**Kick-off: six-axis industrial robot arm for the rental fleet**

Our customer rents robots to factories for welding, handling and machine tending. Each unit changes site several times a year and is driven by people who don't know it. Crashes will happen, and the customer's depots do the repairs. We plan 1,500 arms a year.

**Work**
- Payload 20 kg, with its centre of gravity up to 100 mm ahead of the tool flange and 50 mm off its axis.
- Reach 1.65 m from the vertical turning axis to the wrist centre.
- A full turn about the floor axis, ±100° of wrist tilt and two full turns of the tool.
- At least 150°/s on the three main axes, 320°/s on the next two and 450°/s at the tool.
- The front 450 mm must pass through a round machine opening of 220 mm.
- Return to a taught point within 0.1 mm, from whichever side it comes.

**Site**
- Protection to IP67.
- The base stays within 800 x 600 mm. The whole arm weighs at most 330 kg and lifts on one crane hook.
- It must hold its load when power fails. A fitter must be able to free any single axis at the base.
- After twelve months unplugged it must still know its position.

**Given interfaces**
- Floor stands with three M16 bolts: one 260 mm ahead of the turning axis, two 150 mm behind it and 210 mm to each side.
- Tool flange to ISO 9409-1-50-4-M6.
- The existing control cabinet supplies three-phase 400 V, with 3.4 kW for an ordinary cycle. Its cable ends in a size 16 B heavy-duty connector, whose bulkhead half is fixed on 103 x 32 mm.
- Compressed air at 8 bar enters at the base and must be available near the elbow.

The cabinet itself is outside this project. Processes and suppliers are open.

# The design

**What the stretched arm asks for**

I start with the reach. The shoulder axis goes 150 mm ahead of the turning axis and 445 mm up. With 700 mm to the elbow, a 115 mm offset there and 795 mm on to the wrist centre, the reach is 150 + 700 + √(795² + 115²) = 1,653 mm.

The worst holding case is the arm stretched level. The load then hangs about 1.69 m from the shoulder: 20 × 9.81 × 1.69 = 332 N m. I put the moving links at 100 kg, centred 0.7 m out, which adds 687 N m. The shoulder must hold about 1,020 N m. At the elbow the load gives 195 N m and the links about 150 N m.

A spring balancer or a parallel link would relieve the shoulder. Both add joints that a crash can bend, and they take up room behind the arm. An 11 N m motor through a ratio of 121 at 85 % gives 11 × 121 × 0.85 = 1,130 N m, so I do without them. The margin is only a tenth, and it rests on my mass estimate.

**Three gearboxes chosen with knocks in mind**

For the main axes I weigh planetary gearboxes against two-stage cycloidal reducers. The cycloidal type shares its load over many pins, has little play and brings its own main bearings. The shoulder unit is rated 1,600 N m with a 4,000 N m peak, and I limit the drive to 2,600 N m. The elbow unit has the same ratio. Its 4.2 N m motor gives 430 N m against the 345 N m needed.

Under the frame the cables must pass through the middle, so that motor can't stand on the axis. It stands 144 mm behind it and drives a hollow reducer through a 30:114 spur pair, 131:1 in all. A steel tube with a 62 mm bore leads the harness up through the oil room. The tilting moment on this reducer is about 2,600 + 120 × 9.81 × 0.15 = 2,780 N m before the links' inertia forces, against 3,920 N m allowed. Those forces must still be added.

A full turn leaves no room for a fixed stop, because lug and pin each take up some angle. I let a 28 mm pin swing 19.5° to either side, so axis 1 can run 2.5° past each end. At 2,400 N m the lug pushes with 2,400 / 0.188 = 12.8 kN. Square to the tilted pin that is 12.8 / cos 19.5° = 13.6 kN, about 67 mm along it from the slot's mouth, which gives 13,600 × 67 / 2,155 = 420 MPa. Tempered 42CrMo4 carries this. In a full-speed crash the pin bends and is replaced. Axes 2 and 3 end on replaceable rubber blocks, 3° past their ranges.

**A wrist with no cables in it**

Motors in the forearm would be simpler to gear. But their cables would have to wind with the forearm, and their bulk would go into the machine opening. I put all three 1.3 N m motors above the elbow axis and run the drives forward, one inside another: the forearm turns, a tube inside it tilts the wrist, and a 12 mm shaft inside that turns the tool. Nothing electrical enters the forearm, so the forearm and the tool can each turn ±400°.

The load's centre lies √(185² + 50²) = 192 mm from the wrist centre, so it loads tilt and roll with up to 38 N m each. Roll has two spur stages, 58:1, for 64 N m. Tilt has 60:1 for 50 N m. The tool axis needs 20 × 9.81 × 0.05 = 10 N m and, with 30:1 in all, is rated 1.3 × 30 × 0.65 = 25 N m. Its motor also has to follow roll and tilt, so its spur pair is only 2:1, with 43 and 86 teeth. At 3:1 it would need 75 × 45 + 53.3 × 45 + 53.3 × 3 = 5,900 rpm at the brief's speeds, and it has 4,500. With the load off to one side, the tilt drive also carries the tool drive's reaction, 36 + 10 = 46 N m in all.

The large step of the last two axes sits at the wrist: a two-start hypoid pinion on a 30-tooth wheel, 15:1. With plain bevels there, all play and twist of the long shafts would reach the tool. At the tool axis's peak of 60 N m the 12 mm shaft carries 60 / (15 × 0.65) = 6.2 N m and winds about 1.1° over its 503 mm, which the hypoid cuts to 0.07°. A mitre pair then turns the tool drive through the last corner.

**Iron low down, aluminium further out**

Base, frame and lower arm are sand cast in ductile iron. They are large and hollow, they need cores, and stiffness matters more than strength: the full 2,600 N m gives only about 15 MPa in the lower arm's middle. The arm housing, gear case and wrist housing are sand cast A356, since weight beyond the elbow costs shoulder torque. The slim forearm and the tilt housing stay in iron, because bearings and seals run on or in them. Castings get draft, bosses and 3 mm of stock on machined faces.

Gears are 16MnCr5, hobbed, milled or (the hypoid pinions) turned, then carburised; their flanks stay as cut. At 1,500 a year the two plastic covers justify moulds. Brackets, straps and panels are laser-cut sheet. Motors, reducers, bearings, seals and connectors are bought.

**Keeping water out and cables alive**

Every gearbox has its own oil room with plugs; the lowest drains by a hose to the connector panel. Base, cable tube and column form one dry room, shut by a hood, a bottom cover on an O-ring and a rubber spout that grips each cable.

The harness carries a 20 mm air hose, a 15 mm power cable, a 12 mm signal cable and an earth wire. It leaves the column on the far side and loops past shoulder and elbow. The elbow loop is 520 mm long and the stretched arm takes up 470 mm of it. Rubber blocks under five steel straps grip the strands. Each motor has keyed plugs, so the harness is made and tested on the bench.

The hood holds six brake buttons, each sunk in a collar so that it can't be leaned on, and a board that counts resolver turns from a 2.4 Ah battery. At an estimated 0.2 mA that lasts 12,000 hours, about 16 months.

The buttons have their own 24 V battery of 0.8 Ah, strapped to the panel beside the power socket. Lips on the strap keep it from sliding out sideways. Fed by the cabinet they would fail with it, even if the arm has pinned someone. The largest brake takes an estimated 1 A, so the battery can hold it open for 0.8 / 1 = 0.8 hours in all. It can't be recharged, and every press uses some of it. The depot changes both batteries once a year, and this one also after each rental or repair in which a button was used.

**Building and mending it**

The frame takes its reducer from below and is lowered onto the base. Shoulder reducer, large motors, lower arm and arm housing follow. The gear case with forearm and wrist motors is built on the bench, and so is the wrist, which goes on with four M8 screws. Shim rings set the taper bearings and the hypoid and mitre meshes. Each motor comes with its pinion shrunk in. To change one, a depot props the arm, because the brake leaves with the motor, and drains that gearbox. It then undoes the plugs and four screws, and calibrates the axis afterwards. For the elbow motor the cover comes off first. For the three wrist motors the plugs are undone under that cover, the lamp's plug and the last harness clamp in front, and then the gear case comes off the arm housing with its eight screws.

**Check against the brief**

- Payload: to be tested. The tightest are the tilt drive, with 46 of 50 N m, and the shoulder, with an estimated 1,020 of 1,130 N m; 16 kg more in the links would use up the shoulder's margin and call for a stronger motor.
- Reach: met, 1,653 mm.
- Travel: met, with 360° at the floor, ±120° of tilt and 800° at the tool.
- Speed: met, at 175, 175, 175, 360, 360 and 500°/s. It is also met when the last three add up: at the brief's speeds motor 6 then needs 75 × 30 + 53.3 × 30 + 53.3 × 2 = 3,960 rpm of its 4,500.
- Opening: met; the wrist fits a circle of about 190 mm.
- 0.1 mm from any side: missed. I estimate 3 arcmin of play in the tilt axis, and over 185 mm that alone is 0.16 mm. A cycloidal reducer commonly has up to 1 arcmin, which in axis 1 is 0.53 mm over the stretched arm's 1,653 + 185 mm, so ground wrist gears wouldn't be enough. So the controller would have to end each move to a taught point with every axis turning the same way. This stays open, and the error that remains must be measured.
- IP67: to be tested.
- Base: met, about 691 x 510 mm with the hood.
- Mass: 272 kg by specification, 292 kg by my heavier estimate. Both meet 330 kg; to be weighed.
- One hook: to be tested. The frame has the eye, but how the arm hangs from it depends on the folded pose, which must be worked out.
- Crashes: not shown. The shock torque of a full-speed stop on gearboxes and wrist must be worked out before release.
- Holding without power: met. The shoulder brake holds 16 × 121 = 1,936 N m against 1,020, the elbow's 6 × 121 = 726 against 345, and those of roll, tilt and tool 116, 120 and 60 against 38, 46 and 10.
- Freeing one axis: not shown yet. Each brake has its own button, and their battery would hold the largest brake open for about 48 minutes in all. But it gives 1 A, no more than I estimate for that brake. The brake's current is to be measured; if it is higher, the battery must be stronger. A freed arm can fall, and a warning beside the buttons isn't in the model yet. A spent battery would leave the brakes shut, hence the change every year and after use.
- Twelve months unplugged: to be tested with a fresh battery, missed with one that is a year old. A fresh battery lasts about 16 months, but after a year's use as few as 4 may be left. It needs 2 × 8,760 × 0.2 = 3,500 mAh, or a change before each storage.
- Floor bolts, tool flange and power connector: met, with 18.5 mm holes at the three given places, four M6 on a 50 mm circle round a 31.5 mm bore, and fixing holes on 103 x 32 mm. The separate signal lead to the cabinet is still to be agreed.
- 3.4 kW: to be tested. The motors add up to 7.8 kW, so they can't all run at their rating together.
- Air: met, with 8 bar couplings at the base and under the gear case.
- Volume: 1,500 a year suits the chosen processes. Milling the hypoid and mitre teeth is the slow step.

Can you accept a short extra move before each taught point, and can your cabinet add it?

design.py (build123d, millimetres) builds the pieces and their assembly, and ends with product, the parts list, where each made piece names the folder of its shop programs. Its other words: bodies: what moves as one, the first standing still; joins: how the copies of a body hold; joints: a tree, each at 0 in the pose drawn; stops: copies that meet at the end of a range; couples: gears, screws, belts and cables; followers: pushed along until they touch; cables: drawn only; order: each copy with the way it comes from, and how far; show: about six seconds of the product at work; stands: false if it is held, hung or bolted down; mounted: what a wall, door or bench holds; pushed: stays until it is moved on; in_place: wound, tied or threaded where it sits; yearly: how many are made in a year; spec: the ratings, loads, sizes and flows of such a product; lead: screwed in along its way; drives: what moves each axis; tools: tool points with their payload; tolerances: datums, sizes and fits that matter, by piece. Part 1 of 6:

FILE: design.py
"""Six-axis industrial robot arm: 20 kg payload, 1.65 m reach."""

import math
from collections import namedtuple
from functools import cache

from build123d import *


def polar(r, angle, about=(0, 0)):
    return about[0] + r * math.cos(math.radians(angle)), about[1] + r * math.sin(math.radians(angle))


def circle_of(d, count, first=0, about=(0, 0)):
    return [polar(d / 2, first + 360 * k / count, about) for k in range(count)]


def three_groups(d, count, step, first, about=(0, 0)):
    """Screws in three groups, between the three cranks of a reducer."""
    return [polar(d / 2, first + 120 * g + step * (k - (count - 1) / 2), about) for g in range(3) for k in range(count)]


def box(u0, v0, u1, v1):
    return [(u0, v0), (u1, v0), (u1, v1), (u0, v1)]


def centred(w, h, at=(0, 0)):
    return box(at[0] - w / 2, at[1] - h / 2, at[0] + w / 2, at[1] + h / 2)


def moved(points, by=(0, 0), angle=0):
    c, s = polar(1, angle)
    return [(by[0] + u * c - v * s, by[1] + u * s + v * c) for u, v in points]


# ---- Axes ----
SHOULDER = (150, 445)  # axis 2, ahead of axis 1 and above the floor
ARM_LENGTH = 700
ELBOW_OFFSET = 115
FOREARM_LENGTH = 795
FLANGE_DISTANCE = 85
POSE = {1: 0, 2: -32, 3: 53, 4: 0, 5: 90, 6: 0}
RANGE = {1: (-180, 180), 2: (-95, 155), 3: (-180, 75), 4: (-400, 400), 5: (-120, 120), 6: (-400, 400)}
STOCK = 3  # on the machined faces of castings
LEAD_IN = 0.5
REAM_ROOM = 0.6  # drilled hole under a reamer
PILOT_PLAY = 0.04
PRESS = 0.03
SHRINK_FIT = 0.002  # interference of a motor pinion, as a share of its shank
RING_FIT = 0.01  # interference of a shaft in a bearing's inner ring
TAPER_FIT = 0.02  # the same in the larger taper roller bearings of the wrist, m5
HUB_FIT = 0.02  # interference in the hubs that carry the torque of axis 6
CENTRE_HOLE = 2.5  # depth
OPENING_RADIUS = 10
WALL_FILLET = 1.5  # in the inside corners of the moulded covers: half their wall
FOAM, GASKET = 3, 2  # foam gaskets as cut, and as squeezed
PAPER = 0.5  # oil-proof gasket paper
SHIM = 0.5  # shim rings, chosen at assembly in steps of 0.05
PITCH = {3: 0.5, 4: 0.7, 5: 0.8, 6: 1, 8: 1.25, 10: 1.5, 12: 1.75}
CLEARANCE = {3: 3.4, 4: 4.5, 5: 5.5, 6: 6.6, 8: 9, 10: 11, 12: 13.5}
PORT_PITCH = 1.5  # oil plugs and cable glands
OIL_PLUG = 12
DOWEL = (6, 16)
O_RING_CORD, O_RING_GROOVE = 2, (2.8, 1.55)  # width and depth of the groove
LIMITER, PANEL_LIMITER = (6.4, 8, 5), (4.4, 6, 5)  # steel sleeves that carry the screws' force through plastic and foam

# ---- Gears: module, pinion teeth, wheel teeth, profile shift of the pinion, thinning of each gear's teeth
# All flanks stay as they are cut and carburised, where a gear maker would grind or lap them
Stage = namedtuple("Stage", "module pinion wheel shift backlash", defaults=[0.05])
STAGE_1 = Stage(2, 30, 114, 0)
STAGE_4A = Stage(0.8, 14, 116, 0.3, 0.02)
STAGE_4B = Stage(1.25, 14, 98, 0.3, 0.02)
STAGE_5 = Stage(1, 26, 104, 0, 0.02)
STAGE_6 = Stage(1, 43, 86, 0, 0.02)
STAGE_WRIST = Stage(1.5, 28, 28, 0, 0.03)
FLANK_PLAY = 0.01  # on each flank of the hypoid and mitre pairs, as set by their shims


def centres(stage):
    return stage.module * (stage.pinion + stage.wheel) / 2


# ---- Two-stage cycloidal reducers; levels are measured from the output face
Reducer = namedtuple("Reducer", "rim body carrier bore case flange discs gears stage pins pin_circle pin throw eye crank_angle case_screws case_m output_screws output_m")
REDUCER_1 = Reducer(rim=280, body=236, carrier=200, bore=73, case=(10, 76), flange=(22, 47), discs=(29, 43), gears=(78, 90), stage=Stage(1.5, 62, 40, 0), pins=52, pin_circle=216, pin=7,
                    throw=1.4, eye=34, crank_angle=0, case_screws=circle_of(258, 16, 11.25), case_m=10, output_screws=three_groups(164, 4, 20, 60), output_m=12)
REDUCER_2 = Reducer(rim=240, body=200, carrier=176, bore=0, case=(10, 80), flange=(45, 70), discs=(31, 46), gears=(82, 94), stage=Stage(1.5, 15, 45, 0.3), pins=40, pin_circle=182, pin=7,
                    throw=1.5, eye=36, crank_angle=90, case_screws=circle_of(222, 16, 11.25), case_m=8, output_screws=three_groups(150, 5, 15, 90), output_m=10)
REDUCER_3 = Reducer(rim=176, body=140, carrier=118, bore=0, case=(8, 52), flange=(22, 36), discs=(22, 32), gears=(54, 62), stage=Stage(1, 15, 45, 0.3), pins=40, pin_circle=126, pin=5,
                    throw=1, eye=24, crank_angle=30, case_screws=circle_of(160, 18, 10), case_m=6, output_screws=three_groups(92, 4, 19, 30), output_m=8)
PILOT_DEPTH = 4

# ---- Servo motors; levels are measured from the flange face toward the rear
Motor = namedtuple("Motor", "square flange body length pilot screw_circle m shaft bearing seal nose socket socket_depth rotor stack brake plugs")
LARGE_MOTOR = Motor(square=128, flange=14, body=114, length=292, pilot=110, screw_circle=145, m=8, shaft=30, bearing=(55, 13), seal=(42, 6), nose=36, socket=16, socket_depth=30, rotor=62, stack=(45, 160), brake=(190, 230), plugs=26)
ELBOW_MOTOR = Motor(square=100, flange=12, body=90, length=200, pilot=80, screw_circle=115, m=6, shaft=20, bearing=(42, 12), seal=(30, 5), nose=14, socket=11, socket_depth=22, rotor=48, stack=(30, 102), brake=(126, 154), plugs=24)
WRIST_MOTOR = Motor(square=60, flange=8, body=56, length=160, pilot=50, screw_circle=70, m=4, shaft=15, bearing=(28, 7), seal=(24, 5), nose=12, socket=8, socket_depth=16, rotor=28, stack=(24, 84), brake=(100, 120), plugs=24)
LONG_WRIST_MOTOR = WRIST_MOTOR._replace(nose=40)  # motor 5: its shaft reaches up to the pinion
MOTOR_SPIGOT = 3
PLUG_THREAD, PLUG_LENGTH = (15, 10), 28  # the round plugs of motors 3 to 6
PLUG_SCREWS = [(y, LARGE_MOTOR.length - 30) for y in (-28, 28)]  # the plug of motor 1 or 2


def motor_screws(motor, at=(0, 0)):
    return circle_of(motor.screw_circle, 4, 45, at)


# ---- Base ----
BASE_TOP = 152
BASE_DRUM = [(0, -STOCK), (223, -STOCK), (222, 12, 3), (218, 16, 3), (215, 108, 20), (204, 138, 8), (112, 145, 4), (108, BASE_TOP + STOCK), (0, BASE_TOP + STOCK)]
BASE_CEILING = 126
BASE_ROOM = [(0, -STOCK), (180, -STOCK), (180, 14, 2), (204.5, 14, 4), (202, 102, 12), (193, 124, 8), (106, 130, 4), (100, BASE_CEILING - STOCK), (0, BASE_CEILING - STOCK)]
RIB_ANGLES = [22.5 * k for k in range(-7, 8)]
RIB = box(100, -13.5, 202, 13.5)
RIB_HOLES = [polar(175, a) for a in RIB_ANGLES]  # M8, for extra stops
WEB_ANGLES = (45, 90, 150, -45, -90, -150)
FLOOR_BOLTS = [(260, 0), (-150, 210), (-150, -210)]  # M16
GUIDE_HOLES, GUIDE_SLEEVE = [(x * 0.87, y * 0.87) for x, y in FLOOR_BOLTS[1:]], 16
FOOT_TOP, FOOT_CAST, FOOT_REACH = 25, 27, 288
BOX_BACK, BOX_HALF, BOX_TOP = -300, 168, 185
HOOD_SCREWS = [(y, z) for y in (-155, 155) for z in (25, 95, 165)]
BASE_PAD = (-268, 118)
BOX_HOLES = [(-285, -126), (-233, -126)]
BOTTOM_COVER, BOTTOM_SEAT, BOTTOM_SCREWS = (410, 3), 7, circle_of(394, 12)  # sunk into the foot
BOTTOM_RING, BOTTOM_REBATE = (370, 4), 3.1  # its O-ring
SUMP, SUMP_PLUG = 124, (0, 50)  # under reducer 1
BASE_CLAMP, BASE_CLAMP_FACE, BASE_EARTH = (-150, -6), 55, (-150, -56)
CABLE_SADDLE = [(-68, 135), (-66, BASE_CLAMP_FACE - STOCK), (-29, BASE_CLAMP_FACE - STOCK), (-29, 77, 2), (17, 77, 2), (17, BASE_CLAMP_FACE - STOCK), (37, BASE_CLAMP_FACE - STOCK), (39, 135)]
CABLE_TUBE, TUBE_SEAT = (70, 62), 72  # outside and bore

# ---- Frame ----
REDUCER_1_FACE = BASE_TOP - PILOT_DEPTH
FRAME_FOOT = REDUCER_1_FACE + REDUCER_1.flange[1]
DISH = [(0, FRAME_FOOT - 10), (141, FRAME_FOOT - STOCK), (146, 232, 20), (150, 258, 14), (126, 291, 25), (0, 310)]
DISH_ROOM = [(0, 170), (115, 180), (115, 228), (128, 238, 5), (130, 258, 8), (116, 276, 8), (66, 284, 5), (60, 270), (0, 270)]
MOTOR_1_AT, MOTOR_1_FACE = (-centres(STAGE_1), 0), 316
WHEEL_1_FACE = 250
CENTRE_BEARING, CENTRE_BEARING_AT = (80, 100, 10), 272
CENTRE_SEAL, CENTRE_SEAL_AT = (70, 90, 10), 294
COLUMN = [(-64, 270), (110, 232), (222, 262), (250, 310), (270, 440), (60, 490), (-12, 480), (-60, 440)]
COLUMN_ROOM = [(-48, 308), (62, 304), (62, 335), (22, 385), (14, 466), (-10, 464), (-46, 432)]
COLUMN_PANEL = [(-44, 318), (40, 318), (6, 400), (4, 455), (-42, 428)]
COLLAR_AT, COLLAR, COLLAR_END = (-8, 366), (84, 72), 68  # the harness leaves the column here; outside and bore
SPOUT = (52, 104)  # the rubber spout on it, from and to
COLUMN_BOSS, COLUMN_BOSS_FACE = (-14, 440), 56
CHIN_POCKET = [(140, 290), (222, 296), (236, 335), (196, 316), (140, 310)]
LIFTING_LUG, LIFTING_EYE = [(-4, 465), (90, 465), (90, 548), (-4, 542)], (23, 515)
SHOULDER_RING = [(0, -53), (123, -53), (127, 0), (124, 56, 8), (107, 56, 4), (103, 38, 4), (0, 38)]
SHOULDER_ROOM = [(0, -53), (97, -53), (97, -24), (110, -16, 5), (110, 20, 8), (0, 20)]
MOTOR_2_FACE = 42
SHOULDER_PLUGS = [polar(86, a, SHOULDER) for a in (20, 90, 160, 270)]  # the lowest drains
PEDESTAL_PLUG, PEDESTAL_PLUG_FACE = (MOTOR_1_AT[0], 297), 70  # fills gearbox 1
STOP_LUG = [polar(r / math.cos(math.radians(30 * (angle == 210))), 90 - angle, SHOULDER) for r, angles in ((168, (180, 210, 240)), (126, (240, 210, 180))) for angle in angles]  # for the dampers of axis 2
# The stop pin hangs loosely on its screw and bears on the mouth and the far end of its slot. In a crash it bends, and is replaced.
STOP_PIN_AT, STOP_PIVOT, STOP_MOUTH = 188, 282, 252
STOP_PIN = (28, 126, 37.3)  # diameter, length below and above its pivot
STOP_TILT = 19.5  # lets axis 1 run 2.5 degrees past each end of its range
STOP_SCREW_SEAT = STOP_PIN_AT + 24
STOP_SLOT = round(2 * (STOP_PIVOT - STOP_MOUTH) * math.tan(math.radians(STOP_TILT)) + STOP_PIN[0] / math.cos(math.radians(STOP_TILT)), 1)
FRAME_TIES = [(170, 210, 222), (172, 240, 238)]  # radius, angle and height of the bundle
FRAME_CLAMP, FRAME_CLAMP_FACE = (-2, 250), -156

# ---- Lower arm ----
ARM_FACE = -120  # output faces of reducers 2 and 3
ARM_HUB = ARM_FACE + PILOT_DEPTH
ARM_ENDS = (105, 73)  # radius at the shoulder and at the elbow
ARM_PARTING, ARM_OUTER, ARM_INNER = -140, -186, -94
ARM_STEPS = [(-119, 2), (ARM_PARTING, 0), (-160, 1), (ARM_OUTER, 25)]  # level, inset
ARM_BELLY = [(-94.5, 172), (94.5, 172), (78, 535), (-78, 535)]
ARM_WALL = 9
ARM_SEATS = (-146, -140)  # under the screw heads at the shoulder and the elbow
ARM_SLOT = (-3, 290, 48, 212)  # x, z, width, length
ARM_OVALS = [(64, 53, 23), (657, 34, 19)]  # z, half width, half height
ARM_WINDOWS = [(0, 330, 50, 78), (0, 455, 50, 78)]
ARM_EYES = [(0, -48), (0, 709)]
ARM_BOSSES = [(x, z) for x in (-57, 57) for z in (194, 402)]
ARM_BOSS_FACE = -190
ARM_CLAMPS = [((-16, 134), 0), ((-14, 556), -32)]  # place and turn of the cable clamps
ARM_EARTHS, ARM_EARTH_FACE = [(ARM_SLOT[0], 232), (ARM_SLOT[0], 258)], -122  # inside the slot
ARM_RIM_HOLE = polar(67, 63, (0, ARM_LENGTH))
ARM_RIM_FACE = -162  # a spot face starts its drill on the slope
# A pair of rubber blocks lies against the flanks of a cast rib. about: the axis; towards: the way to the rib; spread: from there to each face that is struck
Dampers = namedtuple("Dampers", "about towards spread inner outer high")
DAMPERS_2 = Dampers(about=(0, 0), towards=90, spread=22, inner=126, outer=168, high=40)
DAMPERS_3 = Dampers(about=(0, ARM_LENGTH), towards=-90, spread=34, inner=104, outer=140, high=28)
DAMPER_THICK, DAMPER_TAB, DAMPER_SEAT = 40, 10, ARM_STEPS[0][0]
ARM_PAD, ARM_PAD_FACE = (-132, 250), 98
PAD, PAD_SEAT = (44, 70, 10), LIMITER[2]

# ---- Arm housing; outlines are (x, z) about axis 3 ----
HOUSING_SIDE, HOUSING_PARTING, HOUSING_RIM, HOUSING_FRONT = -82, -44, 105, 148
HOUSING = [(HOUSING_FRONT + 5, 246), (-92, 244), (-114, 150), (-114, 76), (-96, 62), (-94, -38), (-40, -94), (70, -94), (130, -76), (131, -12), (HOUSING_FRONT + 5, -11)]
HOUSING_RADII = [0, 24, 60, 10, 8, 70, 70, 40, 14, 0, 0]
HOUSING_STEPS = [(HOUSING_SIDE, [23, 12, 9, 6, 6, 6, 6, 26, 12, 42, 1]), (-55, [0.3] * 9 + [12, 0.3]), (HOUSING_PARTING, 0), (50, 2), (HOUSING_RIM + STOCK, [19, 4, 4, 4, 4, 4, 4, 4, 4, 3, 3])]
HOUSING_WALL = 7
HOUSING_BOSSES = [(-51, 207), (-54, 128), (113, 204)]
HOUSING_BOSS_END = -66  # inside
HOUSING_LUG = [(69, 88), (86, 66), (99, 40), (143, 58), (133, 119), (89, 119)]
MOTOR_3_FACE = -32
COVER = [(124, 226), (-91, 224), (-109, 150), (-109, 80), (-91, 64), (-89, -36), (-38, -89), (69, -89), (124, -68)]
COVER_SCREWS = [(112, 215), (15, 216), (-80, 213), (-100, 115), (-81, -20), (15, -80), (113, -61), (115, 80)]
COVER_BULGE = [(104, 92), (-20, 128), (-69, 80), (-69, -29), (-30, -69), (65, -69), (104, -54)]
COVER_TOP, COVER_WALL, COVER_LEDGE = 184, 3, 19
ELBOW_FILL, ELBOW_DRAIN, ELBOW_PLUG_FACE = (-64, 0), (14, -64), -89  # in the rear and the underside
HOUSING_EYE = (136, 180)
GLAND_FACE = 126
HOUSING_GLANDS = {"earth": (-32, -34), "signal": (-5, -53), "power": (28, -32), "lamp": (28, -63), "hose": (61, -53), "outlet": (87, -33)}  # (y, z), staggered for a socket spanner

# ---- Gear case; outlines are (y, z) about axis 4 ----
CASE = [(-82, 108), (-82, -84), (-44, -126), (105, -123), (105, 113), (50, 129), (-55, 131)]
CASE_FACE, CASE_FRONT, CASE_SEATS, NECK_END = HOUSING_FRONT + PAPER, 198, 168, 297
NECK = [(0, 190), (79, 190), (76, 215, 30), (73, NECK_END + STOCK), (0, NECK_END + STOCK)]
CASE_SCREWS = [((-73, 72), 180), ((-48, 117), 110), ((25, 117), 90), ((94, 92), 0), ((94, 36), 0), ((92, -110), -45), ((-22, -114), -90), ((-70, -75), 200)]  # place, way its notch opens
CASE_DOWELS = [(-12, 117), (-48, -104)]
LAYSHAFT_ANGLE, MOTOR_4_ANGLE, MOTOR_5_ANGLE, MOTOR_6_ANGLE = -55, 80, 120, 60
LAYSHAFT_AT = polar(centres(STAGE_4B), LAYSHAFT_ANGLE)
WRIST_MOTORS_AT = [polar(centres(STAGE_4A), MOTOR_4_ANGLE, LAYSHAFT_AT), polar(centres(STAGE_5), MOTOR_5_ANGLE), polar(centres(STAGE_6), MOTOR_6_ANGLE)]
MOTOR_PLATE = [(-75, 36), (-75, -45), (-50, -85), (11, -113), (73, -113), (96, -90), (96, -10), (80, 28), (80, 80), (68, 102), (-63, 102), (-63, 52)]
PLATE_BACK = HOUSING_FRONT - 14
PLATE_SCREWS = [(-45, 94), (45, 94), (72, 52), (87, -16), (80, -97), (11, -105), (-14, -88), (-54, -58), (-68, 30)]
PLATE_DOWELS = [(0, 94), (-35, -75)]
NECK_BEARING, NECK_BEARINGS_AT = (70, 100, 20), (234, 264)  # backs of the outer rings
NECK_SEAL = (80, 100, 10)
SMALL_BEARING, SHAFT_BEARING = (12, 28, 8), (10, 26, 8)
LAYSHAFT_SHOULDER = 214  # a wave washer behind the layshaft's ball bearing holds this shoulder against a thrust washer
WAVE_WASHER = (23, 27.6, 0.3, 1.4)  # bore, outside, sheet and fitted height; 3.4 high when free
LAY_POCKET = 97
CASE_FLOOR, PINION_RELIEF = 191, (32, 192)  # the cored floor, and the recess that is milled into it ahead of pinion 5
CASE_CLAMP, CASE_CLAMP_TURN = (-37, -124), 65  # turned to aim the harness past the lower arm when the elbow is folded
CASE_OPENING = [(-56, 85), (-56, 37), (-67, 15), (-67, -20), (-42, -52), (-9, -67), (-1, -86), (24, -105), (57, -105), (88, -75), (88, -38), (71, -16), (72, 20), (60, 44), (58, 85)]
LAMP, LAMP_OUT = (29, 44), 17
LAMP_AT, LAMP_SCREWS = (64, 140), [(64, 84), (64, 98)]
CASE_PLUG, CASE_PLUG_FACE = (166, -45), 102  # (x, z)
CASE_DRAIN, CASE_DRAIN_FACE = (166, 43), -121  # (x, y)
CASE_NOTCH = [(-100, 54), (-62, 58), (-62, 92), (-36, 110), (-42, 150), (-100, 150)]  # round the two screws of the near top corner

# ---- Forearm: x, half width, half height, fullness of the section ----
WRIST_JOINT = 645
FOREARM_ROWS = [(295, 72, 72, 2), (307, 71, 71, 2), (320, 60, 60, 2), (335, 50, 50, 2.1), (360, 46, 47, 2.3), (480, 44, 45, 2.6), (565, 43, 43, 2.9),
                (587, 48, 47, 3.1), (604, 60, 57, 3.4), (622, 68, 62, 3.6), (WRIST_JOINT + STOCK, 69, 63, 3.6)]
FOREARM_ROOM = [(0, 200), (16, 200), (16, 232), (25, 244, 8), (26, 300, 15), (40, 322, 10), (35, 360, 40), (33, 570, 30), (38, 600, 10), (34, 622, 8), (16, 628), (16, 655), (0, 655)]
FOREARM_FLAT = 40
SPINDLE_END = 210
SPINDLE_SCREWS = circle_of(54, 8)
TUBE_BEARING, TUBE_SEAL = (25, 37, 7), (28, 35, 5)
WRIST_SCREWS = [(-42, 46), (42, 46), (-19, -54), (19, -54)]
WRIST_DOWELS = [(-58, 18), (58, 18)]

# ---- Wrist, about the wrist centre ----
WRIST_BACK = WRIST_JOINT + PAPER - FOREARM_LENGTH
WRIST_ROWS = [(WRIST_BACK - STOCK, 69, 63, 3.6), (-135, 68.5, 63, 3.8), (-112, 66.5, 62.5, 4.2), (-65, 58, 62, 5), (-12, 54, 63, 6)]
FORK_FACE, FORK_BOSS, FORK_GAP, FORK_BORE, FORK_RADIUS = 56, -80, 20.5, 114, 70
FORK = [(0, FORK_BOSS - 4), (37, FORK_BOSS - 2), (39, -69, 3), (65, -55, 6), (FORK_RADIUS, 34), (FORK_RADIUS, FORK_FACE + 5), (0, FORK_FACE + 5)]
WRIST_POCKET = (46, 72)  # floor and mouth, above and below the centre line
COVER_TAIL, COVER_TAIL_HALF = -92, 58
WRIST_COVER_SCREWS = [polar(63.5, a) for a in (0, 48, 96, -48, -96, -138)] + [(-80, 47), (-82, -47)]
WRIST_COVER_LEVELS = (FORK_FACE + 9, 76)  # plate, crown
WRIST_SPIGOT = FORK_FACE - 5
WRIST_PLUG = (-76, 21)
CHAMBER_PLUG, CHAMBER_PLUG_FACE = (-124, 24), 62
WRIST_PAD_HOLES, WRIST_PAD_FACE = [(-105, 2), (-105, -20)], 69
CHAMBER_FLOOR = -115
OIL_WAYS = [(-32, 21), (32, 21)]  # from the spur chamber to both hypoid wheels
HYPOID_OFFSET = 20
PINION_ANGLE = math.degrees(math.asin(HYPOID_OFFSET / centres(STAGE_WRIST)))
PINIONS_AT = [polar(centres(STAGE_WRIST), -PINION_ANGLE), polar(centres(STAGE_WRIST), 180 + PINION_ANGLE)]  # axis 5, axis 6
# The hypoid pairs have a cylindrical pinion, cut like a thread, and a face wheel with milled teeth
Hypoid = namedtuple("Hypoid", "starts teeth lead tip root crest flank span inner outer height drop")
HYPOID = Hypoid(starts=2, teeth=30, lead=12.5, tip=10.8, root=7.4, crest=1.9, flank=20, span=(-51, -32), inner=38, outer=52, height=3.3, drop=11)
PINION_BEARING, NEEDLE_BEARING, SHAFT_NEEDLES = (17, 40, 17.5), (22, 28, 16), (12, 16, 10)
PINION_NEEDLES_AT = -76
PINION_NECK, NECK_RADIUS = (2 * HYPOID.root - 0.4, PINION_NEEDLES_AT + NEEDLE_BEARING[2], HYPOID.span[0]), 4  # the round run-out of the teeth
PINION_WASHER = (8.4, 23, 4)  # DIN 6340
SHAFT_SEAL, THRUST_WASHER = (12, 16, 3), (12.1, 24, 0.8)
LAY_THRUST_FACE = LAYSHAFT_SHOULDER + THRUST_WASHER[2]
LAY_NEEDLES_END = LAY_THRUST_FACE + LEAD_IN + SHAFT_NEEDLES[2]  # the layshaft's front journal slides into a needle bearing
RETAINER, RETAINER_AT, RETAINER_CORNER = (118, 56, 5), (0, -14), 22
RETAINER_SCREWS = [(-38, 8), (-12, -34), (12, -34), (38, 8)]
# Taper roller bearings, and the levels of the backs of their outer rings. Hypoid wheel 6 stands in the fork on a pair, back to back;
# the tilt housing runs on that wheel's hub and in the cover, and the tool flange on another pair
WHEEL_BEARING, WHEEL_BEARINGS_AT = (30, 47, 12), (-63, -60)
HUB_BEARING, HUB_BEARING_AT = (35, 55, 14), -29
PIVOT_BEARING, PIVOT_BACK = (25, 47, 15), 70
FLANGE_BEARING, TAIL_BEARING, FLANGE_BEARINGS_AT = (20, 37, 12), (15, 35, 11.75), 32.5
HYPOID_BACK, WHEEL_RECESS = -52.5, 55
TILT_SEAL = (100, FORK_BORE, 5)
TILT_DRUM, TILT_HALF, TILT_HUB = 55.5, 20, 42
TILT_SCREWS = circle_of(46, 6)
Mitre = namedtuple("Mitre", "module teeth rim toe back hub flats")
MITRE = Mitre(module=3, teeth=15, rim=24, toe=16.5, back=26, hub=28, flats=17)  # toe and back are measured from the apex
FLANGE_SEAL, FLANGE_SEAL_AT = (25, 37, 5), 46
END_WASHER, END_CAP_AT = (6.6, 22, 2), -53
FLANGE_RIM, FLANGE_BORE, FLANGE_CIRCLE = 63, 31.5, 50  # ISO 9409-1-50-4-M6
CAP = (62, 7)

# ---- Turned pieces. Levels run along the piece's axis as it lies in its link. ----
# outside, inside: steps of (diameter, level at which it ends); teeth: (module, count, shift, backlash, from, to); grooves: (root diameter, from, to);
# keys: (key, level of its middle); keyway: the key that drives a hub; ground: the diameters that are ground; head: (radius, level) points of a conical end
Turned = namedtuple("Turned", "start outside inside teeth grooves keys keyway ground head", defaults=((), None, (), (), None, (), ()))
Key = namedtuple("Key", "width length shaft hub")  # DIN 6885 A, with the depths in shaft and hub
SMALL_KEY, LAY_KEY, PINION_KEY, HUB_KEY = Key(4, 10, 2.5, 1.8), Key(4, 25, 2.5, 1.8), Key(5, 14, 3, 2.3), Key(6, 32, 3.5, 2.8)
Clip = namedtuple("Clip", "shaft thick groove slot back lug lug_width gap eye")  # DIN 471
CLIP_12, CLIP_25 = Clip(12, 1, 11.5, 1.1, 1.8, 3.3, 3.4, 3.3, 1.7), Clip(25, 1.2, 23.9, 1.3, 3, 4.4, 4, 4.2, 2)


def pinion_teeth(stage, start, end):
    return stage.module, stage.pinion, stage.shift, stage.backlash, start, end


def wheel_teeth(stage, start, end):
    return stage.module, stage.wheel, -stage.shift, stage.backlash, start, end


def tip(teeth):
    """The step of a gear blank that carries the teeth."""
    module, count, shift, *_, end = teeth
    return module * (count + 2 + 2 * shift), end


def clip_groove(clip, face, way):
    """The groove of a circlip that bears on a face and lies beyond it (way 1) or before it."""
    return clip.groove, *sorted((face, face + way * clip.slot))


def motor_pinion(motor, stage, neck, start, end):
    """A pinion whose chilled shank is shrunk into the warmed shaft of the bare rotor; levels run from the motor's flange into the gearbox."""
    teeth, shank = pinion_teeth(stage, start, end), round(motor.socket * (1 + SHRINK_FIT), 3)
    return Turned(motor.nose - motor.socket_depth + 1, [(shank, motor.nose), (neck, start), tip(teeth)], teeth=teeth, ground=[shank])


def spur_wheel(teeth, before, after, inside, keyway=None):
    """A wheel with the steps of its hub before and after the teeth; before: (level, diameter) of each."""
    levels = [z for z, _ in before] + [teeth[4]]
    return Turned(levels[0], [*zip((d for _, d in before), levels[1:]), tip(teeth), *after], inside, teeth, keyway=keyway)


MOTOR_PINIONS = [motor_pinion(LARGE_MOTOR, STAGE_1, 26, 47, 67), motor_pinion(LARGE_MOTOR, REDUCER_2.stage, 19, 67, 81), motor_pinion(ELBOW_MOTOR, REDUCER_3.stage, 13, 25, 35),
                 motor_pinion(WRIST_MOTOR, STAGE_4A, 9.5, 16, 26), motor_pinion(LONG_WRIST_MOTOR, STAGE_5, 13, 45, 56), motor_pinion(WRIST_MOTOR, STAGE_6, 13, 29, 41)]
WHEEL_1 = spur_wheel(wheel_teeth(STAGE_1, WHEEL_1_FACE, 268), [], [], [(84, 259), (194, 268)])
WHEEL_1_SCREWS = circle_of(106, 6)
NECK_SHIM_AT = NECK_BEARINGS_AT[0] - NECK_BEARING[2] - SHIM
WHEEL_4 = spur_wheel(wheel_teeth(STAGE_4B, 195, 211), [], [(80, NECK_SHIM_AT)], [(102, 202), (34.5, SPINDLE_END), (NECK_BEARING[0] + PRESS + PILOT_PLAY, NECK_SHIM_AT)])
LAY_WHEEL = spur_wheel(wheel_teeth(STAGE_4A, 151, 159), [(HOUSING_FRONT, 19)], [(22, 176)], [(12, 176)], LAY_KEY)
LAY_TEETH = pinion_teeth(STAGE_4B, 194, 211.5)
SMALL_SEAT, PINION_SEAT, FLANGE_SEAT, TAIL_SEAT = (size[0] + RING_FIT for size in (SMALL_BEARING, PINION_BEARING, FLANGE_BEARING, TAIL_BEARING))
WHEEL_SEAT, HUB_SEAT, PIVOT_SEAT = (size[0] + TAPER_FIT for size in (WHEEL_BEARING, HUB_BEARING, PIVOT_BEARING))
LAYSHAFT = Turned(140.5, [(SMALL_SEAT, LAY_WHEEL.inside[0][1]), (14.8, 194), tip(LAY_TEETH), (14.8, LAYSHAFT_SHOULDER), (SHAFT_NEEDLES[0], LAY_NEEDLES_END - LEAD_IN)],
                  teeth=LAY_TEETH, keys=[(LAY_KEY, 162)], ground=[SMALL_SEAT, SHAFT_NEEDLES[0]])
WHEEL_5 = spur_wheel(wheel_teeth(STAGE_5, 180, 190), [], [(32, SPINDLE_END)], [(25, SPINDLE_END)], SMALL_KEY)
WHEEL_6 = spur_wheel(wheel_teeth(STAGE_6, 164, 174), [(HOUSING_FRONT, 20)], [], [(12, 174)], SMALL_KEY)
REAR_MESH, FRONT_MESH, MESH_WIDTH = 648, 664, 10
TUBE_GEAR = spur_wheel(wheel_teeth(STAGE_WRIST, REAR_MESH, REAR_MESH + MESH_WIDTH), [(WRIST_JOINT, 32)], [], [(25, REAR_MESH + MESH_WIDTH)], SMALL_KEY)
WRIST_GEAR = spur_wheel(wheel_teeth(STAGE_WRIST, 0, MESH_WIDTH), [], [(18, MESH_WIDTH + 2)], [(12, MESH_WIDTH + 2)], SMALL_KEY)
PINION_HUB = 16
PINION_GEAR = spur_wheel(wheel_teeth(STAGE_WRIST, 0, MESH_WIDTH), [], [(26, PINION_HUB)], [(PINION_BEARING[0], PINION_HUB)], PINION_KEY)
TUBE_CLIPS = [(WHEEL_5.start, -1), (REAR_MESH + MESH_WIDTH, 1)]
SHAFT_CLIPS = [(174, 1), (FRONT_MESH, -1), (FRONT_MESH + WRIST_GEAR.inside[0][1], 1)]
TUBE_SEAL_DEPTH = TUBE_BEARING[2] + TUBE_SEAL[2] + 2
DRIVE_TUBE = Turned(176, [(25, SPINDLE_END + TUBE_BEARING[2]), (TUBE_SEAL[0], SPINDLE_END + TUBE_SEAL_DEPTH + 3), (TUBE_SEAL[0] + 1, WRIST_JOINT - TUBE_SEAL_DEPTH - 3), (TUBE_SEAL[0], WRIST_JOINT - TUBE_BEARING[2]), (25, 662)],
                    [(SHAFT_NEEDLES[1] - PRESS, 189.5), (14, 648.5), (SHAFT_NEEDLES[1] - PRESS, 662)],
                    grooves=[clip_groove(CLIP_25, *clip) for clip in TUBE_CLIPS], keys=[(SMALL_KEY, 187), (SMALL_KEY, 651.5)], ground=[25, TUBE_SEAL[0]])
DRIVE_SHAFT = Turned(140.5, [(SHAFT_BEARING[0] + RING_FIT, HOUSING_FRONT), (12, 679)], grooves=[clip_groove(CLIP_12, *clip) for clip in SHAFT_CLIPS], keys=[(SMALL_KEY, 167), (SMALL_KEY, FRONT_MESH + 6)])
PINION_GEARS_AT = [REAR_MESH - FOREARM_LENGTH, FRONT_MESH - FOREARM_LENGTH]
CLAMP_GAP = 0.2  # a shaft ends so far short of the washer that clamps its stack
HYPOID_PINIONS = [Turned(x + 2 * CLAMP_GAP, [(PINION_SEAT, CHAMBER_FLOOR + PINION_BEARING[2]), (NEEDLE_BEARING[0], HYPOID.span[0] - NECK_RADIUS), (2 * HYPOID.tip, HYPOID.span[1])],
                         keys=[(PINION_KEY, x + PINION_HUB / 2 + 0.7)], ground=[PINION_SEAT, NEEDLE_BEARING[0]]) for x in PINION_GEARS_AT]
LONG_SPACER = Turned(PINION_GEARS_AT[0] + PINION_HUB, [(23, CHAMBER_FLOOR)], [(PINION_BEARING[0] + 0.2, CHAMBER_FLOOR)])
HYPOID_ROOT = -PINIONS_AT[0][0] - HYPOID.drop
PIVOT_FACE, WHEEL_END = PIVOT_BEARING[2] - PIVOT_BACK, WHEEL_BEARINGS_AT[0] - WHEEL_BEARING[2]
HYPOID_RING, CROSS_BORE = (2 * HYPOID.outer, HYPOID_ROOT + HYPOID.height), 18
HYPOID_WHEELS = [Turned(PIVOT_FACE, [(32, PIVOT_FACE + 1), (76, HYPOID_BACK), HYPOID_RING, (60, -TILT_HUB)], [(25, -TILT_HUB)]),
                 Turned(WHEEL_END + SHIM, [(WHEEL_SEAT, HYPOID_BACK), HYPOID_RING, (64, HUB_BEARING_AT - HUB_BEARING[2]), (HUB_SEAT, -MITRE.back)], [(CROSS_BORE, -MITRE.back)], keyway=HUB_KEY, ground=[WHEEL_SEAT, HUB_SEAT])]
HUB_PLATE = Turned(WHEEL_END - 2.5, [(36, WHEEL_END), (CROSS_BORE - 0.1, WHEEL_END + 7)])
HUB_SCREW_SEAT = WHEEL_END + 3.5
MITRE_HEEL, MITRE_TOE = MITRE.module * MITRE.teeth, 30  # radius and distance from the apex add up to these on the back cone and the front cone
MITRE_FACE = 45 + math.degrees(math.atan(math.sqrt(2) / MITRE.teeth))  # angle of the tip cone
MITRE_SLOPE = math.tan(math.radians(MITRE_FACE))
MITRE_HEAD = [(MITRE_HEEL - MITRE.back, -MITRE.back), (MITRE.rim, MITRE.rim - MITRE_HEEL), (MITRE.rim, -MITRE.rim / MITRE_SLOPE), (14 * MITRE_SLOPE, -14), (MITRE_TOE - 14, -14), (MITRE_TOE - MITRE.toe, -MITRE.toe)]
CROSS_SHAFT = Turned(WHEEL_END + 7.5, [(CROSS_BORE + HUB_FIT, -MITRE.back)], [(0, -MITRE.toe)], keys=[(HUB_KEY, -50)], ground=[CROSS_BORE + HUB_FIT], head=MITRE_HEAD)
MITRE_GEAR = Turned(-FLANGE_BEARINGS_AT, [(24, 1.5 - FLANGE_BEARINGS_AT), (MITRE.hub, -MITRE.back)], [(MITRE.flats - 0.2, -MITRE.toe)], head=MITRE_HEAD)
FLANGE_TAIL = -FLANGE_BEARINGS_AT - TAIL_BEARING[2]
TOOL_FLANGE = Turned(FLANGE_TAIL + CLAMP_GAP, [(TAIL_SEAT, 0.5 - FLANGE_BEARINGS_AT), (19.3, FLANGE_BEARINGS_AT - 2), (FLANGE_SEAT, FLANGE_BEARINGS_AT + FLANGE_BEARING[2]), (FLANGE_SEAL[0], 72), (30, 75), (FLANGE_RIM, FLANGE_DISTANCE)],
                     [(0, FLANGE_DISTANCE - 6), (FLANGE_BORE, FLANGE_DISTANCE)], ground=[TAIL_SEAT, FLANGE_SEAT, FLANGE_SEAL[0]])
GUIDE_TUBE = Turned(BASE_CEILING - 5, [(76.5, BASE_CEILING), (TUBE_SEAT + 2 * PRESS, REDUCER_1_FACE), (CABLE_TUBE[0] + 1.1, 278), (CABLE_TUBE[0], 296)], [(CABLE_TUBE[1], 296)], ground=[CABLE_TUBE[0]])
SWING_PIN = Turned(-STOP_PIN[1], [(STOP_PIN[0], STOP_PIN[2])])
BEARING_CAP = Turned(0, [(CAP[0] + 2 * PRESS, CAP[1])], [(0, 2), (CAP[0] - 6, CAP[1])])

# ---- Harness clamps ----
STRAP = (46, 34, 14, 1.5)  # inside width, inside height, breadth, thickness
STRAP_HOLES = [(-34, 0), (34, 0)]
INSERT_LENGTH, INSERT_SQUEEZE, CABLE_GRIP = 20, 1.5, 0.4  # rubber blocks in the straps: oversize in height, undersize of the holes
CLAMP_HOLES = [(38, -16), (38, 16)]
CLAMP_PLATE = [(-42, -12), (22, -12), (26, -25), (48, -25), (48, 25), (26, 25), (22, 12), (-42, 12)]
SHEET = 4
STRANDS = {"hose": (20, -10.5, 4.5), "earth": (6, 0, -10), "signal": (12, 12.5, -8), "power": (15, 8.5, 7)}  # diameter, place in the bundle
MOTOR_STRANDS = [(10, -8, -21), (7, -18, -14), (10, 23, 6), (7, 13, -20)]  # power and resolver of motors 1 and 2, as far as the spout
LOCK_WASHER = (6.4, 11, 0.7)  # DIN 6798 A
WRAP_PITCH, WRAP_GAP, WRAP_WALL = 12, 0.8, 1
TIE_STUD, TIE_BARB = 6, 0.4
TIE = (4.8, 1.3)  # width and thickness
ARM_RUN = [(-16, -209, 150), (-13, -205, 200), (-3, -185, 252), (-1, -174, 296), (-1, -185, 340), (-6, -206, 392), (-22, -209, 456), (-30, -209, 515)]  # the bundle dips into the arm's slot
ARM_TIE = ARM_RUN[6]

# ---- Connector hood and what it holds; places are (y, z) ----
HOOD_BACK, HOOD_WALL = -378, 3
VISOR = (-388, -406)  # its rear edge at the sides and in the middle
PANEL = box(-132, 20, 132, 172)
PANEL_LAP = 15
PANEL_SCREWS = [(y, z) for y in (-124, 0, 124) for z in (27, 165)]
POWER_SOCKET, SIGNAL_SOCKET, HOSE_SOCKET, EARTH_STUDS = (-88, 96), (-30, 62), (-30, 104), [(-30, 142), (-50, 142)]
DRAIN_SOCKET = (-4, 45)
POWER_PITCH = (32, 103)  # fixing holes of a size 16 B bulkhead housing
POWER_SCREWS = centred(*POWER_PITCH, POWER_SOCKET)
BRAKE_BOARD, BRAKE_BOARD_AT = (110, 34), (58, 140)
MEASURING_BOARD, MEASURING_BOARD_AT = (110, 62), (58, 88)
BUTTONS = [(17 * (k - 2.5), 9) for k in range(6)]
GUARD, GUARD_END = (14, 17.6), -386  # each button lies sunk in a collar: bore and outside
BRAKE_PLUG = (0, -10)
BRAKE_BATTERY_PLUG = (-48, -3)
MEASURING_PLUGS = {"link": (-34, 22), "axis 1": (-10, 22), "axis 2": (12, 22), "arm": (20, -22), "battery": (-34, -22)}
BOARD, STANDOFF = 1.6, 10
BATTERY, BATTERY_AT = (54, 16, 30), (58, 40)
BATTERY_SCREWS = [(-38, 0), (38, 0)]
BRAKE_BATTERY, BRAKE_BATTERY_AT = (84, 48, 17), (-114.5, 96)  # stands upright beside the power socket
BRAKE_BATTERY_SCREWS = [(-52, 0), (52, 0)]


# ======== Sketches and features that many pieces share ========

def across(axis, level):
    """The sketch plane across an axis: (y, z) across X, (x, z) across Y, (x, y) across Z."""
    return {"X": Plane.YZ.offset(level), "Y": Plane.XZ.offset(-level), "Z": Plane.XY.offset(level)}[axis]


def spot(axis, at, level, way=1):
    """A place whose z points along the axis (way 1) or against it."""
    plane = across(axis, level)
    return Location(Plane(plane.from_local_coords(at), plane.x_dir, getattr(Axis, axis).direction * way))


def outline(points, radius=0):
    """A polygon with round corners: one radius, a list of them, or a third number in a point."""
    radii = radius if isinstance(radius, list) else [p[2] if len(p) > 2 else radius for p in points]
    corners, edges = [], []
    for k, r in enumerate(radii):
        before, here, after = (Vector(*points[(k + i) % len(points)][:2]) for i in (-1, 0, 1))
        a, b = (before - here).normalized(), (after - here).normalized()
        half = math.radians(a.get_angle(b)) / 2
        corners.append((here + a * (r / math.tan(half)), here + (a + b).normalized() * (r / math.sin(half) - r), here + b * (r / math.tan(half))) if r else (here,))
    for corner, following in zip(corners, corners[1:] + corners[:1]):
        if len(corner) > 1:
            edges.append(Edge.make_three_point_arc(*corner))
        edges.append(Edge.make_line(corner[-1], following[0]))
    return Face(Wire(edges))


def winding(points):
    return math.copysign(1, sum(a[0] * b[1] - b[0] * a[1] for a, b in zip(points, points[1:] + points[:1])))


def inset(points, by):
    """The polygon with its sides moved inward, all alike or each by its own amount."""
    lines = []
    for a, b, t in zip(points, points[1:] + points[:1], by if isinstance(by, list) else [by] * len(points)):
        n = Vector(a[1] - b[1], b[0] - a[0]).normalized() * winding(points)
        lines.append((n.X, n.Y, n.X * a[0] + n.Y * a[1] + t))
    return [((c * e - b * f) / (a * e - b * d), (a * f - c * d) / (a * e - b * d)) for (a, b, c), (d, e, f) in zip(lines[-1:] + lines, lines)]


def belted(circles):
    """Circles, each (centre, radius) and in counterclockwise order, with their tangents."""
    pairs = list(zip(circles, circles[1:] + circles[:1]))
    normals = [math.degrees(math.atan2(b[1] - a[1], b[0] - a[0]) - math.acos((ra - rb) / math.dist(a, b))) for (a, ra), (b, rb) in pairs]
    edges = []
    for k, ((a, ra), (b, rb)) in enumerate(pairs):
        wrap = (normals[k] - normals[k - 1]) % 360
        edges += [Edge.make_three_point_arc(*(polar(ra, normals[k] - wrap * t, a) for t in (1, 0.5, 0))), Edge.make_line(polar(ra, normals[k], a), polar(rb, normals[k], b))]
    return Face(Wire(edges))


def link_outline(a, ra, b, rb):
    return belted([(a, ra), (b, rb)])


def crescent(at, radius, half, start, end):
    """A curved slot with round ends."""
    rims = [[polar(radius + s * half, a, at) for a in (start, (start + end) / 2, end)[::s]] for s in (1, -1)]
    tips = [polar(half, a + turn, polar(radius, a, at)) for a, turn in ((end, 90), (start, -90))]
    arcs = rims[0], (rims[0][2], tips[0], rims[1][0]), rims[1], (rims[1][2], tips[1], rims[0][0])
    return Face(Wire([Edge.make_three_point_arc(*arc) for arc in arcs]))


def flank(a, b):
    """The face between two edges: a plane between lines, a cone between arcs about one axis."""
    if a.geom_type == GeomType.LINE and (a % 0 - b % 0).length < 1e-9:
        return Face(Wire.make_polygon([a @ 0, a @ 1, b @ 1, b @ 0]))
    if a.geom_type == GeomType.CIRCLE and (a.arc_center - b.arc_center).cross(a.normal()).length + (a % 0 - b % 0).length < 1e-7:
        return Face.revolve(Edge.make_line(a @ 0, b @ 0), math.degrees(a.length / a.radius), Axis(a.arc_center, (a @ 0 - a.arc_center).cross(a % 0)))
    return Face.make_surface_from_curves(a, b)


def lofted(axis, layers, mode=Mode.ADD):
    """Straight flanks between sketches, each (level, sketch)."""
    faces = [across(axis, level) * face for level, face in layers]
    sides = [flank(a, b) for low, high in zip(faces, faces[1:]) for a, b in zip(low.edges(), high.edges())]
    add(Solid(Shell([faces[0], *sides, faces[-1]])).fix(), mode=mode)


def drafted(axis, points, radius, steps, mode=Mode.ADD):
    """A pad or pocket with sloping sides; each step is (level, inset)."""
    even = not any(isinstance(by, list) for _, by in steps) and not isinstance(radius, list)
    turns = [winding([points[k - 1], p, points[(k + 1) % len(points)]]) * winding(points) for k, p in enumerate(points)]
    if even and max(abs(by - steps[0][1]) for _, by in steps) < radius:
        lofted(axis, [(level, outline(inset(points, by), [radius - turn * (by - steps[0][1]) for turn in turns])) for level, by in steps], mode)
    else:
        lofted(axis, [(level, outline(inset(points, by), radius)) for level, by in steps], mode)


def slab(axis, face, start, end, mode=Mode.ADD):
    extrude(across(axis, start) * face, end - start, dir=getattr(Axis, axis).direction, mode=mode)


def turned(profile, axis="Z", at=(0, 0), mode=Mode.ADD):
    """Revolves (radius, level) points about an axis."""
    place = spot(axis, at, 0)
    revolve(place * (Plane.XZ * outline(profile)), place.z_axis, mode=mode)


def rounds(axis, places, d, start, end, mode=Mode.ADD):
    with Locations(*[spot(axis, at, (start + end) / 2) for at in places]):
        Cylinder(d / 2, abs(end - start), mode=mode)


def holes(axis, places, d, start, end):
    rounds(axis, places, d, start, end, Mode.SUBTRACT)


def bosses(axis, places, d, foot, top, draft=6, mode=Mode.ADD):
    """Cast bosses, d across at the top."""
    high = abs(top - foot)
    with Locations(*[spot(axis, at, (foot + top) / 2, math.copysign(1, top - foot)) for at in places]):
        Cone(d / 2 + high * math.tan(math.radians(draft)), d / 2, high, mode=mode)


def six_sided(flats):
    return outline(circle_of(flats / math.cos(math.pi / 6), 6, 30))


def hexagon(flats, start, end, mode=Mode.ADD):
    slab("Z", six_sided(flats), start, end, mode)


def rim_at(part, axis, *levels):
    """The edges that lie flat at these levels."""
    k = "XYZ".index(axis)
    return [e for e in part.edges() if any(all(abs(tuple(e @ t)[k] - level) < 0.001 for t in (0, 0.4, 1)) for level in levels)]


def blend(part, radius):
    """Rounds the line along which the last feature meets the rest."""
    fillet(part.edges(Select.NEW), radius)


def chamfered(profile, size=LEAD_IN):
    """A turned profile with a lead-in on each square outside corner."""
    out = []
    for before, here, after in zip(profile[-1:] + profile, profile, profile[1:] + profile[:1]):
        a, b = Vector(*before) - Vector(*here), Vector(*after) - Vector(*here)
        if here[0] and abs(a.dot(b)) < 1e-6 and b.cross(a).Z * winding(profile) > 0 and min(a.length, b.length) > 2.2 * size:
            out += [tuple(Vector(*here) + v.normalized() * size)[:2] for v in (a, b)]
        else:
            out.append(here)
    return out


def stepped(start, outside, inside=(), head=()):
    """The profile of a shaft or hub from its steps, each (diameter, level at which it ends)."""
    def side(steps):
        levels = [start] + [end for _, end in steps]
        return [(d / 2, z) for (d, end), begin in zip(steps, levels) for z in (begin, end)]
    profile = side(outside) + list(head) + side(inside or [(0, outside[-1][1])])[::-1]
    profile = [p for k, p in enumerate(profile) if p != profile[k - 1]]
    return chamfered(profile)


def flowing(rows, parting, sections=24):
    """A smooth body along X through rows (x, half width, half height, fullness), with draft on both sides of its parting plane."""
    rates = [[(v - u) / (b[0] - a[0]) for u, v in zip(a, b)] for a, b in zip(rows, rows[1:])]
    slopes = [rates[0], *([2 * p * q / (p + q) if p * q > 0 else 0 for p, q in zip(a, b)] for a, b in zip(rates, rates[1:])), rates[-1]]
    faces, lean = [], math.tan(math.radians(1.5))
    for i in range(sections):
        x = rows[0][0] + (rows[-1][0] - rows[0][0]) * i / (sections - 1)
        k = max(j for j in range(len(rows) - 1) if rows[j][0] <= x)
        h = rows[k + 1][0] - rows[k][0]
        t = (x - rows[k][0]) / h
        _, wide, high, n = [(1 + 2 * t) * (1 - t) ** 2 * a + t * (1 - t) ** 2 * h * p + t * t * (3 - 2 * t) * b + t * t * (t - 1) * h * q for a, b, p, q in zip(rows[k], rows[k + 1], slopes[k], slopes[k + 1])]
        flat, pull = (Vector(0, wide, 0), Vector(0, 0, high))[::1 if parting == "Z" else -1]
        halves = []
        for side in (1, -1):
            rays = [polar(1, 15 * j) for j in range(13)]
            shape = [(c / (abs(c) ** n + abs(s) ** n) ** (1 / n), s / (abs(c) ** n + abs(s) ** n) ** (1 / n)) for c, s in rays]
            points = [Vector(x, 0, 0) + (flat * (u * (1 - lean * v)) + pull * v) * side for u, v in shape]
            ways = [(pull * way - flat * lean) * (side * math.pi / 12) for way in (1, -1)]
            halves.append(Edge.make_spline(points, ways, parameters=list(range(13)), scale=False))
        faces.append(Face(Wire(halves)))
    loft(faces)


# A machined feature, cut along an axis from the level `top` to the level `floor` at each place of `at`.
# face: at is the outline that is faced; mill: a round recess; seat: a bore that fits, with a lead-in; spot: a counterbore;
# drill, ream, tap; port: a fine thread; pocket: size is (width, length, corner radius).
# cored: the diameter that is open already; island: the diameter that stays in the middle.
Cut = namedtuple("Cut", "kind axis at size top floor cored island", defaults=(0, 0))


def pitch_of(cut):
    return PITCH[cut.size] if cut.kind == "tap" else PORT_PITCH


def swept_by(cut):
    """The metal that a machined feature takes away."""
    deep, way = abs(cut.top - cut.floor), math.copysign(1, cut.top - cut.floor)
    if cut.kind in ("face", "pocket"):
        faces = [outline(cut.at)] if cut.kind == "face" else [outline(centred(*cut.size[:2], at), cut.size[2]) for at in cut.at]
        return [Solid.extrude(across(cut.axis, cut.floor) * face, getattr(Axis, cut.axis).direction * way * deep) for face in faces]
    r, inner = cut.size / 2, cut.island / 2
    profile = [(inner, 0), (r, 0), (r, -deep), (inner, -deep)]
    if cut.kind in ("seat", "ream"):
        profile[1:2] = [(r + LEAD_IN, 0), (r, -LEAD_IN)]
    if cut.kind == "ream":
        profile[4:] = [(r - 0.1, -deep), (r - 0.1, -deep - REAM_ROOM), (0, -deep - REAM_ROOM)]
    if cut.kind in ("tap", "port"):
        core, end = r - pitch_of(cut) / 2, -deep - 2 * pitch_of(cut)
        profile[3:] = [(core, -deep), (core, end), (0, end)]
    tool = Solid.revolve(Plane.XZ * outline(profile), 360, Axis.Z)
    return [spot(cut.axis, at, cut.top, way) * tool for at in cut.at]


def machined(cuts):
    add([tool for cut in cuts for tool in swept_by(cut)], mode=Mode.SUBTRACT)


def clamp_holes(at, turn):
    return moved(CLAMP_HOLES, at, turn)


CENTRE = [(0, 0)]

# ======== Castings: the skin as moulded, the room that the core leaves, and what is machined ========

@cache
def base_skin():
    with BuildPart() as rear_box:
        back = BOX_BACK - STOCK
        levels = (-STOCK, -130, 0), (110, -148, 2), (116, -171, 2.2), (BOX_TOP, -210, 3.5)  # level, front edge, draft
        lofted("Z", [(z, outline(box(back, d - BOX_HALF, front, BOX_HALF - d), [4, 10, 10, 4])) for z, front, d in levels])
        fillet(rim_at(rear_box, "Z", BOX_TOP), 3)
        bosses("Z", CENTRE, 406, BOX_TOP + 1, 132, 9, Mode.SUBTRACT)
    with BuildPart() as foot:
        plan = lambda reach, root, tip: outline([(170, -root), (reach, -tip), (reach, tip), (170, root)], 8)
        lofted("Z", [(-STOCK, plan(FOOT_REACH, 56, 38)), (FOOT_TOP + 6, plan(FOOT_REACH - 2, 55, 37)), (134, plan(208, 48, 43))])
        fillet(rim_at(foot, "Z", 134), 4)
    with BuildPart() as rib:
        drafted("Z", RIB, 4, [(131, 0), (BASE_TOP - 1, 1)])
        fillet(rim_at(rib, "Z", BASE_TOP - 1), 2)
    with BuildPart() as base:
        turned(BASE_DRUM)
        add(rear_box.part)
        add([Rot(0, 0, angle) * rib.part for angle in RIB_ANGLES])
        for x, y in FLOOR_BOLTS:
            angle = math.degrees(math.atan2(y, x))
            add(foot.part, rotation=(0, 0, angle))
            drafted("Z", moved(box(209, -25, 320, 25), angle=angle), 14, [(FOOT_CAST, 0), (140, -5)], Mode.SUBTRACT)
        for side in (1, -1):  # fills the crevice between the box and each rear foot
            lofted("Z", [(z, outline([(x - 8, side * (y - 1)), (x + 8, side * (y - 1)), (x - 2, side * (y + 12))][::side])) for x, y, z in ((-178, BOX_HALF, -STOCK), (-171, BOX_HALF - 1.5, 80))])
        drafted("Z", box(-216, -14, -172, 14), 3, [(135, 0), (180, 1)])  # lug for the stop pin
        drafted("Z", centred(PAD[0] + 6, PAD[1] + 6, BASE_PAD), 8, [(BOX_TOP - 2, 0), (BOX_TOP + 4, 1)])
    return base.part


@cache
def base_room():
    with BuildPart() as room:
        turned(BASE_ROOM)
        for x, y in FLOOR_BOLTS:
            drafted("Z", moved(box(190, -46, 230, 46), angle=math.degrees(math.atan2(y, x))), 8, [(-10, 4), (135, 0)], Mode.SUBTRACT)
        lofted("Z", [(z, outline(box(BOX_BACK - 20, -146, front, 146), 8)) for z, front in ((14, -168), (100, -178), (127, -214), (BOX_TOP - 13, -222))])
        bosses("Z", BOTTOM_SCREWS, 18, 10, 22, mode=Mode.SUBTRACT)
        for angle in WEB_ANGLES:
            drafted("Z", moved(box(101, -7, 215, 7), angle=angle), 3, [(80, 2), (135, 0)], Mode.SUBTRACT)
        slab("X", outline(CABLE_SADDLE), BASE_CLAMP[0] - STRAP[2] / 2, BASE_CLAMP[0] + STRAP[2] / 2, Mode.SUBTRACT)
        rounds("Z", CENTRE, CABLE_TUBE[0] - 2 * STOCK, 100, BASE_TOP + STOCK)
    return room.part


SUMP_FLOOR = REDUCER_1_FACE - O_RING_GROOVE[1]
BASE_CUTS = [
    Cut("face", "Z", box(-305, -256, 295, 256), 0, -STOCK - 1, 0),
    Cut("mill", "Z", CENTRE, BOTTOM_COVER[0] + 2, 0, BOTTOM_SEAT, cored=350),
    Cut("mill", "Z", CENTRE, BOTTOM_RING[0] + 2 * BOTTOM_RING[1], BOTTOM_SEAT, BOTTOM_SEAT + BOTTOM_REBATE, cored=350),
    Cut("tap", "Z", BOTTOM_SCREWS, 6, BOTTOM_SEAT, BOTTOM_SEAT + 9),
    Cut("mill", "Z", CENTRE, 190, BASE_CEILING - STOCK - 1, BASE_CEILING, cored=60),
    Cut("seat", "Z", CENTRE, TUBE_SEAT, BASE_CEILING, BASE_TOP + STOCK + 1, cored=60),
    Cut("mill", "Z", CENTRE, 222, BASE_TOP + STOCK + 1, BASE_TOP, cored=60),
    Cut("seat", "Z", CENTRE, REDUCER_1.carrier, BASE_TOP, REDUCER_1_FACE, cored=60),
    Cut("mill", "Z", CENTRE, SUMP, REDUCER_1_FACE, SUMP_FLOOR, cored=60),
    Cut("port", "Z", [SUMP_PLUG], OIL_PLUG, BASE_CEILING, SUMP_FLOOR),
    Cut("pocket", "Z", [(BASE_CLAMP[0], -15)], (24, 116, 11), BASE_CLAMP_FACE - STOCK - 1, BASE_CLAMP_FACE),
    Cut("tap", "Z", moved(STRAP_HOLES, BASE_CLAMP, 90), 4, BASE_CLAMP_FACE, BASE_CLAMP_FACE + 8),
    Cut("tap", "Z", [BASE_EARTH], 6, BASE_CLAMP_FACE, BASE_CLAMP_FACE + 13),
    Cut("drill", "Z", REDUCER_1.output_screws, CLEARANCE[12], REDUCER_1_FACE, BASE_CEILING - STOCK - 1),
    Cut("tap", "Z", RIB_HOLES, 8, BASE_TOP - 1, BASE_TOP - 13),
    Cut("spot", "Z", FLOOR_BOLTS, 36, FOOT_TOP + STOCK, FOOT_TOP),
    Cut("drill", "Z", FLOOR_BOLTS, 18.5, FOOT_TOP, 0),
    Cut("ream", "Z", GUIDE_HOLES, GUIDE_SLEEVE, 0, FOOT_TOP + STOCK),  # for the guide sleeves
    Cut("pocket", "Z", [(FOOT_REACH + 9, 0)], (24, 110, 11), 45, -0.5),  # datum face
    Cut("face", "Z", centred(PAD[0] + 8, PAD[1] + 8, BASE_PAD), 0, BOX_TOP + 5, BOX_TOP + 2),
    Cut("tap", "Z", [BASE_PAD], 6, BOX_TOP + 2, BOX_TOP - 8.6),
    Cut("tap", "Z", BOX_HOLES, 5, BOX_TOP, BOX_TOP - 7),
    Cut("face", "X", box(-175, -5, 175, 190), 0, BOX_BACK - 4, BOX_BACK),
    Cut("tap", "X", HOOD_SCREWS, 6, BOX_BACK, BOX_BACK + 14),
]


def make_base():
    with BuildPart() as base:
        add(base_skin())
        add(base_room(), mode=Mode.SUBTRACT)
        machined(BASE_CUTS)
    return base.part
